We supply wall plates and blank patch panels for office cabling, and need a Cat6 keystone jack for them: an unshielded RJ45 socket that ends a four-pair solid cable.
Installers wire it on site, indoors, and patch cords are changed in it for years.

1. **Volume:** 500,000 a year.
2. **Panel:** it fits from behind into a hole 14.8 mm wide and 19.3 mm high in 1.5 mm sheet, and shows a face of 14.5 x 16 mm. A finger force below 30 N frees it, without tools and with its neighbours in place.
3. **Room:** at most 18 mm wide, 25 mm high and 22 mm deep behind the sheet. The cable leaves straight to the rear.
4. **Plug:** IEC 60603-7, eight contacts at 1.02 mm, nominal opening 11.9 x 6.8 mm. Behind the catch for its tab, the plug's body needs 5.89 mm, and its nose, 6.1 mm wide, another 2.34 mm.
5. **Plugging:** insertion under 30 N; a latched plug holds 75 N; 750 matings.
6. **Cable:** solid copper of 0.40 to 0.57 mm, insulation up to 1.1 mm, jacket 5.5 to 6.5 mm. Installers carry a stripper and a 110 punch-down tool; wiring must need nothing more. Tugs and twists must not work on the joints. The wires' colours stay visible afterwards.
7. **Signal:** Cat6 to 250 MHz, with near-end crosstalk loss of at least 54 dB at 100 MHz and 46 dB at 250 MHz.
8. **Power:** 1.5 A in each contact; 1,000 V DC withstood between any two contacts.
9. **Tracing:** our 9 V DC tracer, put on pair 1-2 or 7-8 at the cable's far end, must make the jack light up at the front, in a different colour for each pair.
10. **Surroundings:** -10 to 60 °C; plastics near current to UL 94 V-0.

---

**What the needs come down to**

Three needs compete for one small space. The plug wants 8.23 mm of free length behind its catch (5.89 + 2.34). Eight wires need joints that a punch-down tool can reach. Between the two, something must undo the crosstalk that an RJ45 plug brings with it, because the plug sets the wires of pairs 3-6 and 4-5 side by side.

The loads are small but fall on thin plastic: a 30 N push and a 75 N pull at the plug, and a panel catch that a finger bends. I measure y back from the face and heights from the underside of the jack.

**Wires one at a time, not all at once**

A hinged cap that seats all eight wires would need no punch-down tool. I estimate 22 N a wire, so 8 x 22 = 176 N. If a thumb gives 50 N, that takes a lever of 3.5 to 1. With some 3 mm of wire travel, the hand then moves over 10 mm, on wings that need room beside the neighbouring jacks. The installers already carry a 110 tool, so each wire is punched down singly and a plain push-on cap covers the joints.

Eight joints in one row at 3.6 mm pitch would span 7 x 3.6 + 2.8 = 28 mm, against 18 allowed. Two rows of four, 13.4 mm apart, fit in a body 16 mm wide.

**An upright board between plug and wires**

Stamped contacts running straight from plug to wire would save the circuit board, but leave little room to tune the crosstalk. A flat board could carry the tuning, but even midway between the rows it would leave the wire contacts 6.7 mm away, on bent legs. An upright board, 1.6 mm thick, takes both rows on its rear face with straight tails. The plug's springs enter from its front.

The board is 13.6 x 16.4 mm FR4, narrowed to 10 mm at mid-height to let the terminal block's arms pass.

**Springs that cross over**

Each spring is phosphor bronze, 0.48 x 0.45 mm, gold plated for the 750 matings. It turns back at the face and slopes down at 26 degrees to a comb. A plug lifts the slope 0.6 to 1.1 mm. I estimate 1.0 to 1.6 N of contact force and up to 660 MPa, against a yield of 700, so little is left for a thicker or shorter spring. So close an estimate doesn't show that they stay elastic: the stress must be worked out on the drawn shape.

Odd contacts run at height 16.15 mm and even ones at 14.55, which separates neighbours. Contacts 4 and 5 also change lanes behind their noses, so that 5 runs beside 3 and 4 beside 6. That couples the inner pairs in the opposite sense to the plug. Both step back before the board, which finishes the correction with small capacitor plates in two stages.

A carrier of white flame-retardant polycarbonate holds all eight springs. Its grade is V-0 even at 0.4 mm, the wall between two of its grooves (1.02 - 0.6); plain polycarbonate would be V-2. Their spurs are 0.08 mm wider than its tunnels and bite in, so the springs stay put for soldering.

**Room for the plug's nose**

The stop wall stands at y 8.6 and the catch ends at 2.4. That leaves 6.2 mm for the plug's body, with 0.31 of play. The nose passes through an arch under the comb, 6.41 mm wide at its narrowest. Behind it the way is open as far as the wire contacts' tails, which come through the board to y 14.6, 12.2 mm from the catch.

**Holding on to the panel**

Two fixed lugs hook over the hole's lower edge, and a moulded latch snaps over the upper one. A separate steel clip would bend more safely, but adds a piece to half a million jacks. The sheet has 1.7 mm between the lugs and the body's front.

The latch is 1.0 mm thick and 8.6 wide, and its tooth, 8.2 mm from the root, must dip 1.2 mm. The force is at most 3 x 2,300 x (8.6 x 1.0³ / 12) x 1.2 / 8.2³ = 11 N. At 1.5 mm thick, the strain would be 1.5 x 1.5 x 1.2 / 8.2² = 4 %, too much for a latch that is released repeatedly. An opening in the latch spreads the bending, and the beam that carries its root gives a little. The roof of the nose stops the tip after 2.2 mm.

The housing is clear flame-retardant polycarbonate. ABS yields sooner, and the latch has nothing to spare.

**Joints and strain relief**

The wire contacts are tinned phosphor bronze, 0.4 mm thick, with a 0.33 mm slot: narrower than the thinnest copper (0.40), and just wide enough to punch in that thickness. Their tails are 1.03 mm across the corners, in 1.0 mm holes, so they stay in place until soldered. Slotted towers on the terminal block back the blades against the tool.

The cap's pushers straddle the blades and keep the wires down. Two jaws 5.0 mm apart pinch the jacket, so a tug passes to cap and block. The cap is clear, to show the colours.

**Light for tracing**

Two green lamps lie across pair 7-8 and two red ones across 1-2. The two on a pair are in parallel, one of them reversed, with 5.6 kilohms in series. One of them lights whichever way round the tracer is put on; a single lamp would need the tracer's plus on the right wire. The current is (9 - 2) / 5,600 = 1.25 mA. The lamps sit on the board's front, and the clear housing carries their light to the face.

**Making half a million**

The four plastic pieces are injection moulded with 0.5 degree of draft.
- The housing and terminal block need slides.
- The carrier and cap need none, because the mould halves reach the tunnels and the cap's snap beads through openings.

Four million springs and four million wire contacts a year justify progressive dies. The lane change is blanked flat, not bent. The board is a four-layer panel job, specified with the capacitance of its plates guaranteed within 3 % and measured on every panel. Lamps and resistors are bought chip parts.

**Order of assembly**

1. Reflow the lamps and resistors on the board.
2. Press in the wire contacts from the rear and solder them.
3. Push the springs into the carrier from the front, contacts 4 and 5 together.
4. Set the carrier on the board's front and solder the tails.
5. Slide this unit into the housing from behind.
6. Push on the terminal block. Its two arms hook into windows in the housing's sides and trap the board.
7. Test, then push on the cap.

**Check against the brief**

1. *Volume:* moulds and progressive dies suit it; the number of cavities and the pace of soldering are still to be worked out.
2. *Panel:* the fit is met: 14.67 mm wide in the 14.8 hole, 1.7 for the 1.5 sheet, and a latch that springs 0.2 to suit the height. Release is 11 N at most, against 30, so the force is met; a bare finger reaches the latch from the front, clear of the neighbours. Repeated release is missed: with a rigid root, a plain strip bent as far as the stop would see 1.5 x 1.0 x 2.2 / 10.4² = 3.1 %, or 70 MPa, against a yield of 60, and the latch would see more beside its opening. The root's give may not be enough. The latch must still be made thinner, by an amount to be worked out, until a full press stays below yield beside the opening too. Its hold on the panel may suffer, and is then to be tested with a 30 N push at the plug, as is repeated release.
3. *Room:* met, at 16 mm wide, 22 high and 19.8 behind the sheet.
4. *Plug:* met, with 6.2 mm for the body, and 12.2 for body and nose together, which need 8.23. The opening is 11.9 x 6.8 mm at the stop and 0.15 larger at the mouth, for draft.
5. *Plugging:* the springs ask about 8 x 1.6 x tan(26° + 17°) = 12 N with friction of 0.3; to be tested. The 75 N pull puts 75 / (2 x 1.12 x 1.05) = 32 MPa on the catch shoulders if the tab covers them; to be tested. So are the 750 matings. With every tolerance at its worst, contact force may fall to about 0.9 N, so the matings are to be run on such jacks too. A six-position telephone plug overbends contacts 1 and 8: these springs must be reshaped to bear it, unless the buyer, still to be asked, can keep such plugs out.
6. *Cable:* tools and visible colours are met, and insulation of 1.1 mm enters slots of 1.3. The joints on 0.40 and 0.57 mm copper are to be tested, and so is the jacket's grip against tugs and twists.
7. *Signal:* to be tested. I estimate 55 dB at 100 MHz and 47 at 250, but only if the board's plates hold their capacitance within 3 %, which is tighter than plain laminate gives. The board is therefore specified with that capacitance guaranteed, at a higher price; whether a maker will promise 3 % is still to be asked.
8. *Power:* a spring has about 14 milliohms (21 mm of 0.22 mm² bronze), so 0.03 W at 1.5 A; the temperature rise is to be tested. The 1,000 V is missed within pairs 1-2 and 7-8, which the lamps bridge; elsewhere it is to be tested. A question to the buyer: a lamp that lights at 9 V also conducts at 1,000, so may these two pairs be spared that test between their own wires?
9. *Tracing:* the current is enough for a chip lamp, either way round; visibility is to be tested.
10. *Surroundings:* V-0 depends on thickness, and is shown only for the carrier's grooves. The comb teeth of housing and carrier narrow to 0.22 mm, the block's walls to 0.5 and the cap's to 0.9: each needs a grade rated that thin, or thicker walls. The temperature range is to be tested on the latch and springs.

The model that follows doesn't have the thinner latch yet, nor the lamps, resistors and capacitor plates. The latch holds up its release, and so do the springs' stress, the V-0 grades, the board maker's promise and the buyer's answers on the 1,000 V and telephone plugs.

design.py (build123d, millimetres) builds the pieces and their assembly, and ends with product, the parts list, where each made piece names the folder of its shop programs. Its other words: bodies: what moves as one, the first standing still; joins: how the copies of a body hold; joints: a tree, each at 0 in the pose drawn; after: joints that move first; holds_by: the pair that keeps a setting, or hand, or load; flexible: thin and springy; stops: copies that meet at the end of a range; order: each copy with the way it comes from, and how far; show: about six seconds of the product at work; stands: false if it is held, hung or bolted down; mounted: what a wall, door or bench holds; comes_out: pulls right out; limbs: a latch, tab or flap that bends as part of its piece; yearly: how many are made in a year; spec: the ratings, loads, sizes and flows of such a product; tools: tool points with their payload.

FILE: design.py
"""Clear Cat6 keystone jack. y runs back from the face; heights are taken from the underside of the lugs."""
from math import cos, radians, tan

from build123d import *


DRAFT = 0.5
LEAN = tan(radians(DRAFT))
WALL = 1.1
PLAY, FIT = 0.1, 0.05

# Housing
FACE_W, FACE_H, NOSE_L = 14.5, 16, 10  # keystone face
BODY_W, BODY_H, HOUSING_L, CORNER, EDGE = 16, 19.6, 17.8, 0.5, 0.3
SHOULDER_Y, SHOULDER_Z = 15.2, 17.4
LEDGE_L = 3.8
PANEL_Y = 8.3  # keystone hole 14.8 x 19.3: its 1.5 sheet lies between here and NOSE_L
LUG_H, LUG_W, LUG_L, LUG_X = 1.4, 3.5, 1.2, 3.1
MID = LUG_H + BODY_H / 2
FACE_Z = LUG_H + HOUSING_L * LEAN
LATCH_W, LATCH_SLIT, LATCH_ROOT, LATCH_TIP = 8.6, 1.3, 16.2, 5.8
LATCH_Z, LATCH_T, LATCH_R, EYE_Y, EYE_W, EYE_L = 19.7, 1, 0.8, 12.4, 3.4, 4.4
LINTEL = 1.9  # depth of the beam in which the latch is rooted
ROOF_Z = LUG_H + BODY_H - (HOUSING_L - LATCH_ROOT) * LEAN
SEAT_Z, TOOTH_Z, TOOTH_L, RAMP_R = 21, 22, 0.3, 5
PAD_X, PAD_W, PAD_L, PAD_Z = 2.8, 2, 1.1, 22
WINDOW_Y, WINDOW_Z = (NOSE_L + WALL, 15.8), (7.1, 11.9)
DIMPLE_X, DIMPLE_Z, DIMPLE_D, DIMPLE_HOLE = 5.2, 3.4, 2.6, 1.2

# Port: RJ45 jack, IEC 60603-7
PORT_W, PORT_H, PORT_Z, PORT_L = 11.9, 6.8, 5.6, 8.6
TAB_W, TAB_Z, NECK_W, NECK_Z, CATCH_Y = 6.3, 3.7, 4.06, 2.65, 2.4
PITCH = 1.02
PIN_X = [(n - 3.5) * PITCH for n in range(8)]

# Spring contacts. A plug's blades lift the slope 0.6 to 1.1: each then presses with 1.0 to 1.6 N, and lies at 14 to 20 degrees
SPRING_T, SPRING_W, SPRING_R = 0.45, 0.48, 0.9
HIGH_Z, LOW_Z, JOG_Y, JOG = 16.15, 14.55, 3.7, 45  # the even contacts step down behind the nose, which lessens their crosstalk
KNEE_Y, KNEE_Z, SLOPE, PRELOAD, TIP_Y, TAIL_Y = 1.5, 13.85, 26, 1, 9.3, 18.5
SPUR_W, SPUR_L, POINT_W = 0.58, 0.6, 0.3  # spurs that bite into the carrier, and the tail's point
CROSS_Y, UNCROSS_Y = {HIGH_Z: 4.6, LOW_Z: 5.9}, 14.4  # contacts 4 and 5 change lanes from here to there, which undoes crosstalk
CROSS_PRELOAD = 1.5  # contact 5 is softer for its step, so it is bent further
COMB_W, COMB_SPLIT, COMB_TOP, COMB_MOUTH = 9.8, (10.8, 11.4), 12.2, 0.8  # half in the housing, half on the carrier
TIP_Z = KNEE_Z - (TIP_Y - KNEE_Y) * tan(radians(SLOPE))
COMB_Z = TIP_Z - SPRING_T / 2 * cos(radians(SLOPE))
ARCH_Z = COMB_Z - WALL  # the RJ45 plug's nose, 6.1 wide and 2.34 long, passes through the stop wall under the comb

# Contact carrier
CARRIER_W, CARRIER_Z, CARRIER_SPLIT = 12.1, (PORT_Z + PORT_H, 16.4), 15
GROOVE, TUNNEL, BRIDGE_L, BRIDGE_T = 0.6, 0.5, 1.2, 1.1
BRIDGE_Y = {HIGH_Z: 12.1, LOW_Z: PORT_L + BRIDGE_L / 2}
HOLLOW_W, STAND_OFF = 8.6, 0.8

# Board; its heights, like the block's and the cap's, are taken from MID
BOARD_W, BOARD_Z, BOARD_T = 13.6, (-8.6, 7.8), 1.6
BOARD_NECK, NECK_H, BOARD_GRIP = 10, 11.2, 0.3
BOARD_Y = HOUSING_L - BOARD_T
SPRING_HOLE, IDC_HOLE = 0.8, 1.0

# Insulation displacement contacts for solid wire of 23 to 26 AWG
IDC_PITCH, ROW = 3.6, 6.7
IDC_X = [(n - 1.5) * IDC_PITCH for n in range(4)]
BLADE_T, BLADE_W, BLADE_L, IDC_TAIL_W, IDC_TAIL_L = 0.4, 2.8, 9, 0.95, 3.2  # the tail's corners bite 0.03 into its hole
IDC_SLOT, VEE_W, VEE_L, RELIEF_D, RELIEF_Y = 0.33, 1.4, 1.5, 0.5, 2.2

# Terminal block
BASE_Y, TOWER_Y, TOWER_T, PEAK_Y, PEAK_W = 19.8, 27.2, 3.9, 28.4, 2.2
WIRE_SLOT, WIRE_GRIP, WIRE_FLOOR, BLADE_SLOT = 1.3, 0.85, 23.2, 0.6  # the slot's foot grips the insulation
ARM_X, ARM_T, ARM_TIP, BARB = 6.85, 1, 12.8, 0.45
HOOK_PLAY = 0.2  # lets the hooks latch over the thickest board
FUNNEL, TOWER_LEAD = 1.4, 0.9  # mouth of the blade pockets; lead-in on the towers
ARM_ROOT_Z, ARM_R, NOTCH_Z, BAR_W, BAR_Y = 4, 5, 4.5, 2.6, 21
SPIGOT_W, SPIGOT_L, RECESS_W, RECESS_Y, RECESS = 1.5, 1.4, 13.6, 22.8, 0.5

# Cap
LENGTH, FLAP_Y, FLAP_T, PUSH_Y = 29.6, 22.2, 1.1, 24.2
RIB_Z, RIB_T = 4, 1.2
PUSHER_T, PUSHER_Z, FORK, FLAP_LEAD = 1.1, 8.15, 0.6, 0.4
TONGUE_W, TONGUE_Y, BEAD_W, BEAD_L, BEAD_Z = 6, 20.2, 1.8, 1.4, 8.2  # the cap's catch
CABLE_D, LOBE_D, LOBE_X = 6.8, 3.6, 2.6
JAW_GAP, JAW_W, JAW_LAND = 5, 3, 0.4  # for cable of 5.5 to 6.5
DISH_R, DISH_X, DISH_DEPTH = 11.5, 9.3, 0.9
MARK_X, MARK_W, MARK_L = 5.9, 1.8, 1.8


def facing(y, way):
    """The cross section at y, looking to the rear (1) or to the front (-1)."""
    return Plane((0, y, 0), x_dir=(-way, 0, 0), z_dir=(0, way, 0))


def band(width, low, high, at=(0,), mode=Mode.ADD):
    """Rectangles from low to high, centred on each place in at."""
    with Locations([(x, (low + high) / 2) for x in at]):
        Rectangle(width, high - low, mode=mode)


def pair(x):
    return -x, x


def mirrored(half):
    """An outline from its right half."""
    return half + [(-x, y) for x, y in half[::-1]]


def comb_slots(mouth, end, mode=Mode.ADD):
    """A slot for each spring's tip, flared at its mouth to lead it in."""
    with Locations([(x, 0) for x in PIN_X]):
        Polygon(*mirrored([(GROOVE / 2, end), (GROOVE / 2, (2 * mouth + end) / 3), (COMB_MOUTH / 2, mouth)]), align=None, mode=mode)


def side_faces(part):
    faces = part.faces().filter_by(Axis.X).sort_by(Axis.X)
    return [faces[0], faces[-1]]


def body(inset):
    """The rear of the housing with its round shoulder, inset from the outside."""
    front, low, top = NOSE_L + inset, LUG_H + inset, LUG_H + BODY_H - inset
    with BuildPart() as shape:
        with BuildSketch(Plane.YZ):
            with BuildLine():
                edge = Polyline((front, SHOULDER_Z - inset / 4), (front, low + (HOUSING_L - front) * LEAN), (HOUSING_L, low),
                                (HOUSING_L, top), (SHOULDER_Y, top - (HOUSING_L - SHOULDER_Y) * LEAN))
                TangentArc(edge @ 1, edge @ 0, tangent=edge % 1)
            make_face()
        extrude(amount=BODY_W / 2 - inset, both=True)
        draft(side_faces(shape), facing(HOUSING_L, -1), DRAFT)
    return shape.part


def latch_room():
    """The opening in the shoulder in which the latch bends."""
    with BuildPart() as room:
        with BuildSketch(facing(NOSE_L - WALL, 1)):
            band(LATCH_W + 2 * LATCH_SLIT + PLAY, SHOULDER_Z - WALL / 2, TOOTH_Z)
        extrude(amount=LATCH_ROOT - NOSE_L + WALL, taper=DRAFT)
    return room.part


def latch_eye():
    """The opening between the pads, which spreads the bending along the latch."""
    with BuildPart() as eye:
        with BuildSketch(Plane.XY.offset(LATCH_Z)), Locations((0, EYE_Y)):
            RectangleRounded(EYE_W, EYE_L, LATCH_R)
        extrude(amount=TOOTH_Z - LATCH_Z)
    return eye.part


def housing_room():
    """All that is hollowed from the rear."""
    back = NOSE_L + WALL
    floor = FACE_Z + WALL - back * LEAN
    width = CARRIER_W + 2 * PLAY + 2 * (back - WALL) * LEAN
    with BuildPart() as room:
        add(body(WALL))
        with BuildSketch(facing(HOUSING_L, -1)):  # lintel
            band(2 * BODY_W, LUG_H + BODY_H - LINTEL, TOOTH_Z)
        extrude(amount=HOUSING_L - NOSE_L, taper=-DRAFT, mode=Mode.SUBTRACT)
        with BuildSketch(facing(NOSE_L, 1)):  # ledges that seat the board
            with Locations((0, MID)), GridLocations(width + WALL, BODY_H - 2 * WALL, 2, 2):
                Rectangle(WALL, 2 * LEDGE_L)
        extrude(amount=BOARD_Y - NOSE_L, taper=DRAFT, mode=Mode.SUBTRACT)
        for end, wide, low, high, at in [
            (PORT_L + WALL, width, floor, CARRIER_Z[0], (0,)),  # behind the comb wall
            (WALL, width, CARRIER_Z[0] - PLAY, CARRIER_Z[1] + 2 * PLAY, (0,)),  # carrier pocket
            (CATCH_Y, TAB_W + 2 * (back - CATCH_Y) * LEAN, floor, ARCH_Z, (0,)),  # way of the plug's tab and nose
            (CATCH_Y + WALL, 2, floor, PORT_Z - WALL, pair(width / 2 - 1)),  # cored corners
        ]:
            with BuildSketch(facing(back, -1)):
                band(wide, low, high, at)
            extrude(amount=back - end, taper=DRAFT)
    return room.part


def make_housing():
    with BuildPart() as latch:
        heel, foot, back, half = LATCH_ROOT + PLAY, LUG_H + BODY_H - LINTEL, LATCH_Z + LATCH_T + PLAY / 5, LATCH_W / 2
        with BuildSketch(Plane.YZ) as profile:
            with BuildLine():
                edge = Polyline((LATCH_TIP, LATCH_Z + 0.4), (LATCH_TIP, LATCH_Z + PLAY), (LATCH_ROOT, LATCH_Z), (LATCH_ROOT, foot), (heel, foot),
                                (heel, ROOF_Z), (LATCH_ROOT, ROOF_Z), (LATCH_ROOT - WALL, back), (NOSE_L + PAD_L, back + PLAY / 2),
                                (NOSE_L, SEAT_Z), (PANEL_Y, SEAT_Z), (PANEL_Y, TOOTH_Z), (PANEL_Y - TOOTH_L, TOOTH_Z))
                RadiusArc(edge @ 1, edge @ 0, -RAMP_R)  # the ramp reaches down past the edge of the panel's hole
            make_face()
            fillet(profile.vertices().sort_by_distance((LATCH_ROOT, LATCH_Z, 0))[0], CORNER)
            fillet(profile.vertices().sort_by_distance((LATCH_ROOT - WALL, back, 0))[0], RAMP_R)
        extrude(amount=LATCH_W, both=True)
        with BuildSketch() as plan:  # rounded at the root, where it bends most
            side = [(half - LATCH_ROOT * LEAN, 0), (half, LATCH_ROOT), (half + LATCH_R + PLAY, LATCH_ROOT), (half + LATCH_R + PLAY, heel)]
            Polygon(*mirrored(side), align=None)
            fillet(plan.vertices().sort_by_distance((0, LATCH_ROOT, 0))[:2], LATCH_R)
        extrude(amount=TOOTH_Z, mode=Mode.INTERSECT)
        add(latch_eye(), mode=Mode.SUBTRACT)
        with BuildSketch(*[Plane.YZ.offset(x) for x in pair(PAD_X)]):  # pads behind the panel
            Polygon((NOSE_L, LATCH_Z + EDGE), (NOSE_L + 2 * PAD_L, LATCH_Z + EDGE), (NOSE_L + PAD_L, PAD_Z), (NOSE_L, PAD_Z), align=None)
        extrude(amount=PAD_W / 2, both=True)

    with BuildPart() as housing:
        add(body(0))
        fillet([e for e in housing.edges() if abs(e.center().X) > FACE_W / 2 and e.center().Y < HOUSING_L - PLAY], CORNER)
        add(latch_room(), mode=Mode.SUBTRACT)
        grow = 2 * (NOSE_L + WALL) * LEAN
        with BuildSketch(facing(NOSE_L + WALL, -1)), Locations((0, FACE_Z + FACE_H / 2)):
            RectangleRounded(FACE_W + grow, FACE_H + grow, CORNER + PLAY)
        extrude(amount=NOSE_L + WALL, taper=DRAFT)
        fillet(housing.faces().sort_by(Axis.Y)[0].edges(), EDGE)
        add(housing_room(), mode=Mode.SUBTRACT)
        add(latch.part)
        with BuildSketch(*[Plane.YZ.offset(x) for x in pair(LUG_X)]):
            Polygon((PANEL_Y - LUG_L, 0), (PANEL_Y, 0), (PANEL_Y, FACE_Z + PLAY), (PANEL_Y - 2 * LUG_L, FACE_Z + PLAY), align=None)
        extrude(amount=LUG_W / 2, both=True)

        grow = PORT_L * LEAN
        with BuildSketch(facing(0, 1)):  # plug cavity
            band(PORT_W + 2 * grow, PORT_Z - grow, PORT_Z + PORT_H + grow)
        extrude(amount=PORT_L, taper=DRAFT, mode=Mode.SUBTRACT)
        with BuildSketch(facing(0, 1)):  # stepped notch, whose shoulders catch the plug's tab
            band(TAB_W, TAB_Z, ARCH_Z)
            band(NECK_W, NECK_Z, ARCH_Z)
        extrude(amount=CATCH_Y, mode=Mode.SUBTRACT)
        with BuildSketch(facing(PORT_L, 1)):  # comb for the springs' tips; the carrier's half fits into the notch above it
            comb_slots(COMB_SPLIT[0], COMB_Z)
            band(COMB_W + 2 * FIT, COMB_SPLIT[0], CARRIER_Z[0])
        extrude(amount=WALL, mode=Mode.SUBTRACT)
        with Locations(facing(0, -1)), Locations([(x, DIMPLE_Z) for x in pair(DIMPLE_X)]):
            CounterBoreHole(DIMPLE_HOLE / 2, DIMPLE_D / 2, EDGE, depth=CATCH_Y)
        with BuildSketch(*[Plane.YZ.offset(x) for x in pair(BODY_W / 2)]):  # windows for the block's hooks
            band(WINDOW_Y[1] - WINDOW_Y[0], *WINDOW_Z, [sum(WINDOW_Y) / 2])
        extrude(amount=WALL + PLAY, both=True, mode=Mode.SUBTRACT)
    return housing.part


def bridge_windows(level):
    """The tunnels that grip the springs: the high ones' are open downward, the low ones' upward."""
    places, way, mouth = (PIN_X[::2], 1, CARRIER_Z[0]) if level == HIGH_Z else (PIN_X[1::2], -1, CARRIER_Z[1])
    depth = abs(level - mouth) + TUNNEL / 2
    with BuildPart() as windows:
        with BuildSketch(Plane.XY.offset(mouth)):
            for at, width in (places, TUNNEL), ([0], TUNNEL + PITCH):
                with Locations([(x, BRIDGE_Y[level]) for x in at]):
                    Rectangle(width + 2 * depth * LEAN, BRIDGE_L + 4 * PLAY)
        extrude(amount=way * depth, taper=DRAFT)
    return windows.part


def make_carrier():
    low, high = CARRIER_Z
    nose, crown = WALL + PLAY + STAND_OFF, KNEE_Y + SPRING_R + SPRING_T / 2
    floor, roof = HIGH_Z - SPRING_T / 2, LOW_Z + SPRING_T / 2
    with BuildPart() as carrier:
        for way, reach in (1, high - CARRIER_SPLIT), (-1, CARRIER_SPLIT - low):
            with BuildSketch(Plane((0, (WALL + PLAY + BOARD_Y) / 2, CARRIER_SPLIT), x_dir=(1, 0, 0), z_dir=(0, 0, way))):
                RectangleRounded(CARRIER_W, BOARD_Y - WALL - PLAY, EDGE)
                with GridLocations(0, BOARD_Y - WALL - PLAY, 1, 2):  # stands clear of the springs' noses and solder joints
                    Rectangle(HOLLOW_W, 2 * STAND_OFF, mode=Mode.SUBTRACT)
            extrude(amount=reach, taper=DRAFT)
        with BuildSketch(Plane.XY.offset(high)), Locations((0, BRIDGE_Y[HIGH_Z])):  # bridge over the high springs
            Rectangle(HOLLOW_W, BRIDGE_L)
        extrude(amount=BRIDGE_T, taper=DRAFT)
        with BuildSketch(Plane.XY.offset(low)):  # room for the springs to lift; it leaves a bridge under the low ones
            band(HOLLOW_W, 0, HOUSING_L)
            with Locations((0, BRIDGE_Y[LOW_Z])):
                Rectangle(HOLLOW_W, BRIDGE_L, mode=Mode.SUBTRACT)
        extrude(amount=LOW_Z - TUNNEL / 2 - low, taper=DRAFT, mode=Mode.SUBTRACT)
        with BuildSketch(facing(PORT_L, 1)):  # comb, which is also the plug's upper stop
            band(COMB_W, COMB_SPLIT[1], low)
            comb_slots(COMB_SPLIT[1], COMB_TOP, Mode.SUBTRACT)
        extrude(amount=BRIDGE_L)
        jog_end = spring_line(LOW_Z)[1][0] + SPRING_R
        for places, level, outline in [  # the high springs' grooves run along the top, the low ones' dive to the underside
            (PIN_X[::2], HIGH_Z, [(nose, low), (nose, floor - EDGE), (crown, floor), (BOARD_Y, floor), (BOARD_Y, high)]),
            (PIN_X[1::2], LOW_Z, [(BOARD_Y, low), (BOARD_Y, roof), (jog_end, roof), (jog_end, high)]),
        ]:
            with BuildSketch(*[Plane.YZ.offset(x) for x in places]):
                Polygon((0, high), (0, low), *outline, align=None)
                band(BRIDGE_L, low, high, [BRIDGE_Y[level]], Mode.SUBTRACT)
            extrude(amount=GROOVE / 2, both=True, mode=Mode.SUBTRACT)
            add(bridge_windows(level), mode=Mode.SUBTRACT)
        with BuildSketch(Plane.YZ):  # double grooves for the crossed contacts
            for level, heights in (HIGH_Z, (floor, high)), (LOW_Z, (low, roof)):
                band(BOARD_Y, *heights, [BOARD_Y / 2])
                band(BRIDGE_L, *heights, [BRIDGE_Y[level]], Mode.SUBTRACT)
        extrude(amount=(GROOVE + PITCH) / 2, both=True, mode=Mode.SUBTRACT)
    return carrier.part


def spring_line(level):
    """Corners (y, z) of a spring's middle line, from its flat part to its tip."""
    jog = [(JOG_Y + (HIGH_Z - level) / tan(radians(JOG)), level), (JOG_Y, HIGH_Z)] if level < HIGH_Z else []
    return [(CROSS_Y[level], level), *jog, (KNEE_Y, HIGH_Z), (KNEE_Y, KNEE_Z), (TIP_Y, TIP_Z)]


def spring_edge(level, side, cross):
    """Corners (x, y) of the left (-1) or right (1) edge of a spring's flat part, to its tail's point. cross: its step sideways, at 45 degrees."""
    edge, spur = side * SPRING_W / 2, BRIDGE_Y[level] - SPUR_L / 2
    reach = side * max(0, side * cross)  # a crossed contact's spurs span both lanes
    corners = [(edge + cross, spur), (side * SPUR_W / 2 + reach, spur), (edge + reach, spur + SPUR_L)]
    if cross:
        mitre = (SPRING_W / 2 - edge * cross / PITCH) * tan(radians(JOG / 2))
        out, back = CROSS_Y[level] + mitre, UNCROSS_Y - mitre
        corners = [(edge, out), (edge + cross, out + PITCH), *corners, (edge + cross, spur + SPUR_L), (edge + cross, back), (edge, back + PITCH)]
    return list(dict.fromkeys([(edge, CROSS_Y[level]), *corners, (edge, TAIL_Y - EDGE), (side * POINT_W / 2, TAIL_Y)]))


def spring(level, cross=0):
    with BuildPart() as contact:
        with BuildLine(Plane.YZ) as path:
            FilletPolyline(spring_line(level), radius=SPRING_R + SPRING_T / 2)
        with BuildSketch(facing(spring_line(level)[0][0], -1)), Locations((0, level)):
            Rectangle(SPRING_W, SPRING_T)
        sweep(path=path.line)
        with BuildSketch(Plane.XY.offset(level - SPRING_T / 2)):
            Polygon(*spring_edge(level, 1, cross), *spring_edge(level, -1, cross)[::-1], align=None)
        extrude(amount=SPRING_T)
    return contact.part


def make_high_spring():
    return spring(HIGH_Z)


def make_low_spring():
    return spring(LOW_Z)


def make_high_crossed():
    return spring(HIGH_Z, -PITCH)


def make_low_crossed():
    return spring(LOW_Z, PITCH)


def make_idc():
    """The origin lies under the shoulder that stands on the board."""
    with BuildPart() as idc:
        with BuildSketch() as flat:
            band(BLADE_W, 0, BLADE_L)
            band(IDC_TAIL_W, -IDC_TAIL_L, 0)
            fillet(flat.vertices().filter_by(lambda v: abs(v.X) > IDC_TAIL_W), BLADE_T / 2)
            band(IDC_SLOT, RELIEF_Y, BLADE_L, mode=Mode.SUBTRACT)
            Polygon((-IDC_SLOT / 2, BLADE_L - VEE_L), (IDC_SLOT / 2, BLADE_L - VEE_L), (VEE_W / 2, BLADE_L), (-VEE_W / 2, BLADE_L),
                    align=None, mode=Mode.SUBTRACT)  # the vee's edges cut the insulation
            with Locations((0, RELIEF_Y)):
                Circle(RELIEF_D / 2, mode=Mode.SUBTRACT)
        extrude(amount=BLADE_T)
    return idc.part


def make_board():
    with BuildPart() as board:
        with BuildSketch() as outline:
            band(BOARD_W, *BOARD_Z)
            band(BOARD_W - BOARD_NECK, *pair(NECK_H / 2), pair(BOARD_W / 2), Mode.SUBTRACT)  # ways for the block's arms and spigots
            fillet(outline.vertices(), CORNER)
            with Locations([(x, (LOW_Z if n % 2 else HIGH_Z) - MID) for n, x in enumerate(PIN_X)]):
                Circle(SPRING_HOLE / 2, mode=Mode.SUBTRACT)
            with GridLocations(IDC_PITCH, 2 * ROW, 4, 2):
                Circle(IDC_HOLE / 2, mode=Mode.SUBTRACT)
        extrude(amount=BOARD_T)
    return board.part


def hook_notches():
    """The notches in the block's sides, which end at the hooks' shoulders."""
    catch = WINDOW_Y[1] - HOOK_PLAY
    with BuildPart() as notches:
        with BuildSketch():
            Polygon((ARM_X, catch), (BODY_W, catch), (BODY_W, BAR_Y), (ARM_X - PLAY / 2, BAR_Y), align=None)
            mirror(about=Plane.YZ)
        extrude(amount=NOTCH_Z, both=True)
    return notches.part

def block_room():
    """All that is hollowed from the front."""
    with BuildPart() as pockets:  # funnels that lead the blades in
        with BuildSketch(facing(HOUSING_L, 1)), GridLocations(IDC_PITCH, 2 * ROW, 4, 2):
            Rectangle(BLADE_W + 3 * PLAY, 2 * FUNNEL)
        extrude(amount=WIRE_FLOOR - HOUSING_L, taper=DRAFT)
        with BuildSketch(Plane.YZ), GridLocations(0, 2 * ROW, 1, 2):
            side = [(HOUSING_L, FUNNEL / 2), (WIRE_FLOOR - WALL, BLADE_SLOT / 2), (WIRE_FLOOR, BLADE_SLOT / 2)]
            Polygon(*[(y, -z) for y, z in side], *side[::-1], align=None)
        extrude(amount=BODY_W, both=True, mode=Mode.INTERSECT)

    with BuildPart() as room:
        with BuildSketch(facing(HOUSING_L, 1)):  # clears the solder joints; its rim traps the board
            RectangleRounded(BODY_W - 2 * WALL, 2 * (BOARD_Z[1] - BOARD_GRIP), EDGE)
            band(2 * SPIGOT_W, *pair(NECK_H / 2), pair(ARM_X), Mode.SUBTRACT)
        extrude(amount=BASE_Y - WALL - HOUSING_L, taper=DRAFT)
        with BuildSketch(facing(HOUSING_L, 1)):  # frees the arms
            band(BODY_W - BOARD_NECK, -NOTCH_Z, NOTCH_Z, pair(BODY_W / 2))
        extrude(amount=BASE_Y - HOUSING_L)
        add(pockets.part)
    return room.part


def make_block():
    low, high = WINDOW_Z[0] + PLAY - MID, WINDOW_Z[1] - PLAY - MID
    catch, inner, crest = WINDOW_Y[1], ARM_X - ARM_T, ARM_X + FIT + BARB
    with BuildPart() as arms:
        with BuildSketch():
            Polygon((inner - PLAY, BASE_Y), (inner, ARM_TIP), (ARM_X - PLAY, ARM_TIP), (crest, catch - 0.8), (crest, BASE_Y), align=None)
            mirror(about=Plane.YZ)
        extrude(amount=NOTCH_Z, both=True)
        with BuildSketch(Plane.YZ):
            with BuildLine():
                edge = Polyline((BOARD_Y + 2 * PLAY, high), (ARM_TIP, high - PLAY), (ARM_TIP, low + PLAY), (BASE_Y, low),
                                (BASE_Y, ARM_ROOT_Z), (HOUSING_L, ARM_ROOT_Z - PLAY))
                RadiusArc(edge @ 1, edge @ 0, -ARM_R)
            make_face()
        extrude(amount=BODY_W, both=True, mode=Mode.INTERSECT)
        with BuildSketch(facing(BASE_Y, 1)):  # bars between the rows, on which the arms stand
            band(BAR_W, -ROW + WALL, ROW - WALL, pair(ARM_X - BAR_W / 2))
        extrude(amount=BAR_Y - BASE_Y)

    with BuildPart() as block:
        with BuildSketch(facing(HOUSING_L, 1)):
            RectangleRounded(BODY_W, BODY_H, CORNER)
        extrude(amount=BASE_Y - HOUSING_L, taper=DRAFT)
        with BuildSketch(facing(BASE_Y, 1)), GridLocations(0, 2 * ROW, 1, 2):
            Rectangle(BODY_W - 2 * (BASE_Y - HOUSING_L) * LEAN, TOWER_T)
        extrude(amount=PEAK_Y - BASE_Y, taper=DRAFT)
        with BuildSketch():  # wire slots with lead-ins; the peaks split the pairs and stop the cap
            band(BODY_W, TOWER_Y, PEAK_Y)
            with Locations([(x, TOWER_Y) for x in pair(IDC_PITCH)]):
                Polygon((-PEAK_W / 2, 0), (PEAK_W / 2, 0), (0.3, PEAK_Y - TOWER_Y), (-0.3, PEAK_Y - TOWER_Y), align=None, mode=Mode.SUBTRACT)
            half = [(WIRE_GRIP / 2, WIRE_FLOOR), (WIRE_GRIP / 2, PUSH_Y - 0.3), (WIRE_SLOT / 2, PUSH_Y), (IDC_PITCH / 2 - PEAK_W / 2, TOWER_Y)]
            with Locations([(x, 0) for x in IDC_X]):
                Polygon(*mirrored(half), align=None)
        extrude(amount=BODY_H, both=True, mode=Mode.SUBTRACT)
        with BuildSketch(Plane.YZ), Locations([(PEAK_Y, z + side) for z in pair(ROW) for side in pair(TOWER_T / 2)]):  # lead-ins for the cap
            Polygon((0, -TOWER_LEAD), (0, TOWER_LEAD), (-2.5 * TOWER_LEAD, 0), align=None)
        extrude(amount=BODY_W, both=True, mode=Mode.SUBTRACT)
        with BuildSketch(facing(PEAK_Y, -1)), GridLocations(0, 2 * ROW + TOWER_T, 1, 2):  # room for trimmed wire ends under the cap's flaps
            Rectangle(RECESS_W, 2 * RECESS)
        extrude(amount=PEAK_Y - RECESS_Y, taper=DRAFT, mode=Mode.SUBTRACT)
        with BuildSketch(facing(PEAK_Y, -1)), GridLocations(IDC_PITCH, 2 * ROW, 4, 2):  # grooves that back the blades
            Rectangle(BLADE_W + 3 * PLAY, BLADE_SLOT + PLAY)
        extrude(amount=PEAK_Y - WIRE_FLOOR, taper=DRAFT, mode=Mode.SUBTRACT)
        add(block_room(), mode=Mode.SUBTRACT)
        add(arms.part)
        spigot_h = NECK_H / 2 - FIT - NOTCH_Z
        with BuildSketch(facing(HOUSING_L, -1)), GridLocations(2 * ARM_X - SPIGOT_W, 2 * NOTCH_Z + spigot_h, 2, 2):
            RectangleRounded(SPIGOT_W, spigot_h, EDGE)  # spigots that take side loads off the hooks
        extrude(amount=SPIGOT_L, taper=4 * DRAFT)
        add(hook_notches(), mode=Mode.SUBTRACT)
        with BuildSketch(facing(TONGUE_Y - 2 * PLAY, 1)), GridLocations(0, 2 * (BEAD_Z - PLAY) + WALL, 1, 2):
            Rectangle(BEAD_W + WALL, WALL)  # seats for the cap's beads
        extrude(amount=BEAD_L + 3 * PLAY, mode=Mode.SUBTRACT)
    return block.part


def cap_windows():
    """Openings in the cap's back: two down to the beads, and the notch that marks its top."""
    with BuildPart() as windows:
        with BuildSketch(facing(LENGTH, -1)), GridLocations(0, BODY_H - 2 * FLAP_T - WALL + 4 * PLAY, 1, 2):
            Rectangle(BEAD_W + 3 * PLAY, WALL)
        extrude(amount=LENGTH - TONGUE_Y - BEAD_L, taper=DRAFT)
        with BuildSketch(facing(LENGTH, -1)):
            band(MARK_W, BEAD_Z + PLAY, MID, [MARK_X])
        extrude(amount=MARK_L, taper=DRAFT)
    return windows.part


def make_cap():
    plate, inner = LENGTH - PEAK_Y, BODY_H / 2 - FLAP_T
    dishes = [(x, LENGTH + DISH_R - DISH_DEPTH, 0) for x in pair(DISH_X)]
    with BuildPart() as bulges:
        with Locations(dishes):
            Sphere(DISH_R + plate)
        with BuildSketch(facing(PEAK_Y, -1)):
            Rectangle(BODY_W, 2 * RIB_Z)
        extrude(amount=plate, taper=DRAFT, mode=Mode.INTERSECT)

    with BuildPart() as cap:
        with BuildSketch(facing(PEAK_Y, 1)):
            Rectangle(BODY_W, BODY_H)
        extrude(amount=plate, taper=DRAFT)
        fillet(cap.edges().group_by(Axis.Y)[-1].filter_by(Axis.X), WALL)
        with BuildSketch(facing(PEAK_Y, -1)), GridLocations(0, BODY_H - FLAP_T, 1, 2):  # flaps
            Rectangle(BODY_W, FLAP_T)
        extrude(amount=PEAK_Y - TONGUE_Y, taper=DRAFT)
        fillet(cap.edges().filter_by(Axis.X).sort_by_distance((0, PEAK_Y, 0))[:2], 2 * PLAY)
        with BuildSketch():  # each ends in a tongue
            band(BODY_W + 2, BASE_Y, FLAP_Y)
            with Locations((0, (BASE_Y + FLAP_Y) / 2)):
                Trapezoid(TONGUE_W, FLAP_Y - BASE_Y, 75, rotation=180, mode=Mode.SUBTRACT)
        extrude(amount=BODY_H, both=True, mode=Mode.SUBTRACT)
        chamfer([e for e in cap.edges() if e.center().Y < FLAP_Y + PLAY and abs(e.center().Z) < inner + PLAY], FLAP_LEAD)
        with BuildSketch(facing(PEAK_Y, -1)):  # ribs and pushers that keep the wires down
            with GridLocations(0, 2 * RIB_Z, 1, 2):
                Rectangle(BODY_W, RIB_T)
            band(PUSHER_T, RIB_Z, PUSHER_Z, IDC_X)
            band(PUSHER_T, -PUSHER_Z, -RIB_Z, IDC_X)
        extrude(amount=PEAK_Y - PUSH_Y, taper=DRAFT)
        with BuildSketch(Plane.YZ), GridLocations(0, 2 * ROW, 1, 2):  # the pushers straddle the blades, with a lead-in
            side = [(PUSH_Y, FORK / 2 + 2 * PLAY), (PUSH_Y + EDGE, FORK / 2), (HOUSING_L + BLADE_L + EDGE, FORK / 2)]
            Polygon(*[(y, -z) for y, z in side], *side[::-1], align=None)
        extrude(amount=BODY_W, both=True, mode=Mode.SUBTRACT)
        with BuildSketch(Plane.YZ):  # beads
            back = TONGUE_Y + BEAD_L
            Polygon((TONGUE_Y, inner + FLAP_LEAD), (back - 0.2, BEAD_Z), (back, BEAD_Z), (back, inner + FLAP_LEAD), align=None)
            mirror(about=Plane.XZ)
        extrude(amount=BEAD_W / 2, both=True)
        add(cap_windows(), mode=Mode.SUBTRACT)
        add(bulges.part)
        with Locations(dishes):  # finger dishes
            Sphere(DISH_R, mode=Mode.SUBTRACT)
        with BuildSketch(facing(LENGTH, -1)):  # cable hole
            Circle(CABLE_D / 2)
            SlotCenterToCenter(2 * LOBE_X, LOBE_D)
        extrude(amount=2 * plate, mode=Mode.SUBTRACT)
        with BuildSketch(Plane.YZ):  # strain relief: two jaws pinch the jacket, which swells into the lobes
            Polygon((PEAK_Y - 1.5 * plate, RIB_Z - RIB_T / 4), (PEAK_Y - JAW_LAND / 2, JAW_GAP / 2), (PEAK_Y + JAW_LAND / 2, JAW_GAP / 2),
                    (LENGTH, RIB_Z - RIB_T / 4), align=None)
            mirror(about=Plane.XZ)
        extrude(amount=JAW_W / 2, both=True)
    return cap.part


if __name__ == "__main__":
    high_spring, low_spring, idc = make_high_spring(), make_low_spring(), make_idc()
    assembly = Compound(children=[
        Location((0, 0, 0)) * make_housing(),  # Housing-1
        Location((0, 0, 0)) * make_carrier(),  # Carrier-1
        *[Location((PIN_X[pin - 1], 0, 0)) * high_spring for pin in (1, 3, 7)],  # High spring contact
        *[Location((PIN_X[pin - 1], 0, 0)) * low_spring for pin in (2, 6, 8)],  # Low spring contact
        Location((PITCH / 2, 0, 0)) * make_high_crossed(),  # High crossed spring contact-1
        Location((-PITCH / 2, 0, 0)) * make_low_crossed(),  # Low crossed spring contact-1
        Location((0, HOUSING_L, MID), (90, 0, 0)) * make_board(),  # Board-1
        *[Location((x, HOUSING_L, MID + z - BLADE_T / 2)) * idc for z in pair(ROW) for x in IDC_X],  # IDC contact
        Location((0, 0, MID)) * make_block(),  # Terminal block-1
        Location((0, 0, MID)) * make_cap(),  # Cap-1
    ])

SPRINGS = [f"{level} spring contact-{n}" for n in range(1, 4) for level in ("High", "Low")]
SPRINGS += ["High crossed spring contact-1", "Low crossed spring contact-1"]
IDCS = [f"IDC contact-{n}" for n in range(1, 9)]
LATCH_SWING = 12  # until its tip meets the nose; the tooth is then 0.3 under the edge of the keystone hole
FLAPS, FLAP_Z = {"upper flap": 6.3, "lower flap": 6.3}, (PUSHER_Z + BEAD_Z) / 2

product = {
    "name": "Clear Cat6 keystone jack",
    "yearly": 500000,
    "pieces": {
        "Housing": {"folder": "housing", "material": "PC V0", "finish": "clear"},
        "Carrier": {"folder": "carrier", "material": "PC V0", "finish": "white plastic"},
        # Springs and IDCs are C5210 in spring temper (yield 700 MPa; the highest plug asks 660)
        "High spring contact": {"folder": "high_spring", "material": "phosphor bronze", "finish": "gold", "flexible": True},
        "Low spring contact": {"folder": "low_spring", "material": "phosphor bronze", "finish": "gold", "flexible": True},
        "High crossed spring contact": {"folder": "high_crossed", "material": "phosphor bronze", "finish": "gold", "flexible": True},
        "Low crossed spring contact": {"folder": "low_crossed", "material": "phosphor bronze", "finish": "gold", "flexible": True},
        "Board": {"folder": "board", "material": "FR4", "finish": "#14284b plastic"},
        "IDC contact": {"folder": "idc", "material": "phosphor bronze", "finish": "tin"},
        "Terminal block": {"folder": "block", "material": "PC V0", "finish": "white plastic"},
        "Cap": {"folder": "cap", "material": "PC V0", "finish": "clear"},
    },
    "bodies": {"jack": ["Housing-1"], "cap": ["Cap-1"]},
    "joins": [*[[contact, "Board-1", "solder"] for contact in SPRINGS + IDCS], *[[contact, "Carrier-1", "press"] for contact in SPRINGS],
              ["Terminal block-1", "Housing-1", "snap"]],
    # A punch-down jack: a 110 tool seats and trims the wires one by one; the cap then covers them and holds the cable.
    # Both flaps hold the cap; they are lifted only to take it off, and ride over by themselves as it goes on
    "joints": [{"name": "cap", "type": "slide", "on": "jack", "moves": "cap", "at": [0, PEAK_Y, MID], "axis": [0, 1, 0], "range": [0, 8],
                "comes_out": True, "after": FLAPS, "holds_by": ["upper flap", "Terminal block-1"]}],
    "stops": [{"joint": "cap", "at": 0, "between": ["Cap-1", "Terminal block-1"]},
              {"joint": "latch", "at": LATCH_SWING, "between": ["latch", "Housing-1"]}],
    "limbs": [
        {"name": "latch", "of": "Housing-1", "box": [[-LATCH_W / 2 - CORNER, LATCH_TIP - 0.2, LATCH_Z - PLAY],
                                                     [LATCH_W / 2 + CORNER, LATCH_ROOT - LATCH_R, TOOTH_Z + 0.2]],
         "at": [0, LATCH_ROOT, LATCH_Z + LATCH_T / 2], "axis": [1, 0, 0], "range": [0, LATCH_SWING]},
        *[{"name": name, "of": "Cap-1", "box": [[-BODY_W, TONGUE_Y - 0.2, min(way * FLAP_Z, way * MID)], [BODY_W, PEAK_Y, max(way * FLAP_Z, way * MID)]],
           "at": [0, PEAK_Y, MID + way * (BODY_H - FLAP_T) / 2], "axis": [-way, 0, 0], "range": [0, FLAPS[name]]} for name, way in zip(FLAPS, (1, -1))],
    ],
    "order": [
        {"put": ["Housing-1"]},
        {"group": "insert", "steps": [
            {"put": ["Board-1"]},
            {"put": IDCS, "from": [0, 1, 0], "travel": 6},
            {"group": "contacts", "steps": [{"put": ["Carrier-1"]}, {"put": SPRINGS, "from": [0, -1, 0], "travel": 20}]},
            {"put": ["@contacts"], "from": [0, -1, 0], "travel": 6}]},
        {"put": ["@insert"], "from": [0, 1, 0], "travel": 20},
        {"put": ["Terminal block-1"], "from": [0, 1, 0], "travel": 15},
        {"put": ["Cap-1"], "from": [0, 1, 0], "travel": 10},
    ],
    "show": [
        {"move": FLAPS, "seconds": 0.4}, {"move": {"cap": 8}, "seconds": 1.2}, {"move": {"cap": 0}, "seconds": 1.2},
        {"move": dict.fromkeys(FLAPS, 0), "seconds": 0.3},
        {"move": {"latch": LATCH_SWING}, "seconds": 0.8}, {"move": {"latch": 0}, "seconds": 0.5},
        {"light": True, "seconds": 1.5},
    ],
    "stands": False,
    "mounted": ["Housing-1"],
    "spec": {
        "size": [BODY_W, LENGTH, TOOTH_Z],
        "mates": [["Housing-1", "RJ45 jack"], ["Housing-1", "keystone jack"]],
        # It tilts off its lugs before it is drawn back; wiring a new one takes a stripper and a 110 tool
        "swap": {"pull": [0, 1, 0], "grip": "Cap-1", "release": "latch", "tools": False},
        "amps": {SPRINGS[0]: 1.5, SPRINGS[1]: 1.5, IDCS[0]: 1.5},
        "watts": 0.5,  # with 1.5 A in all eight paths
    },
}
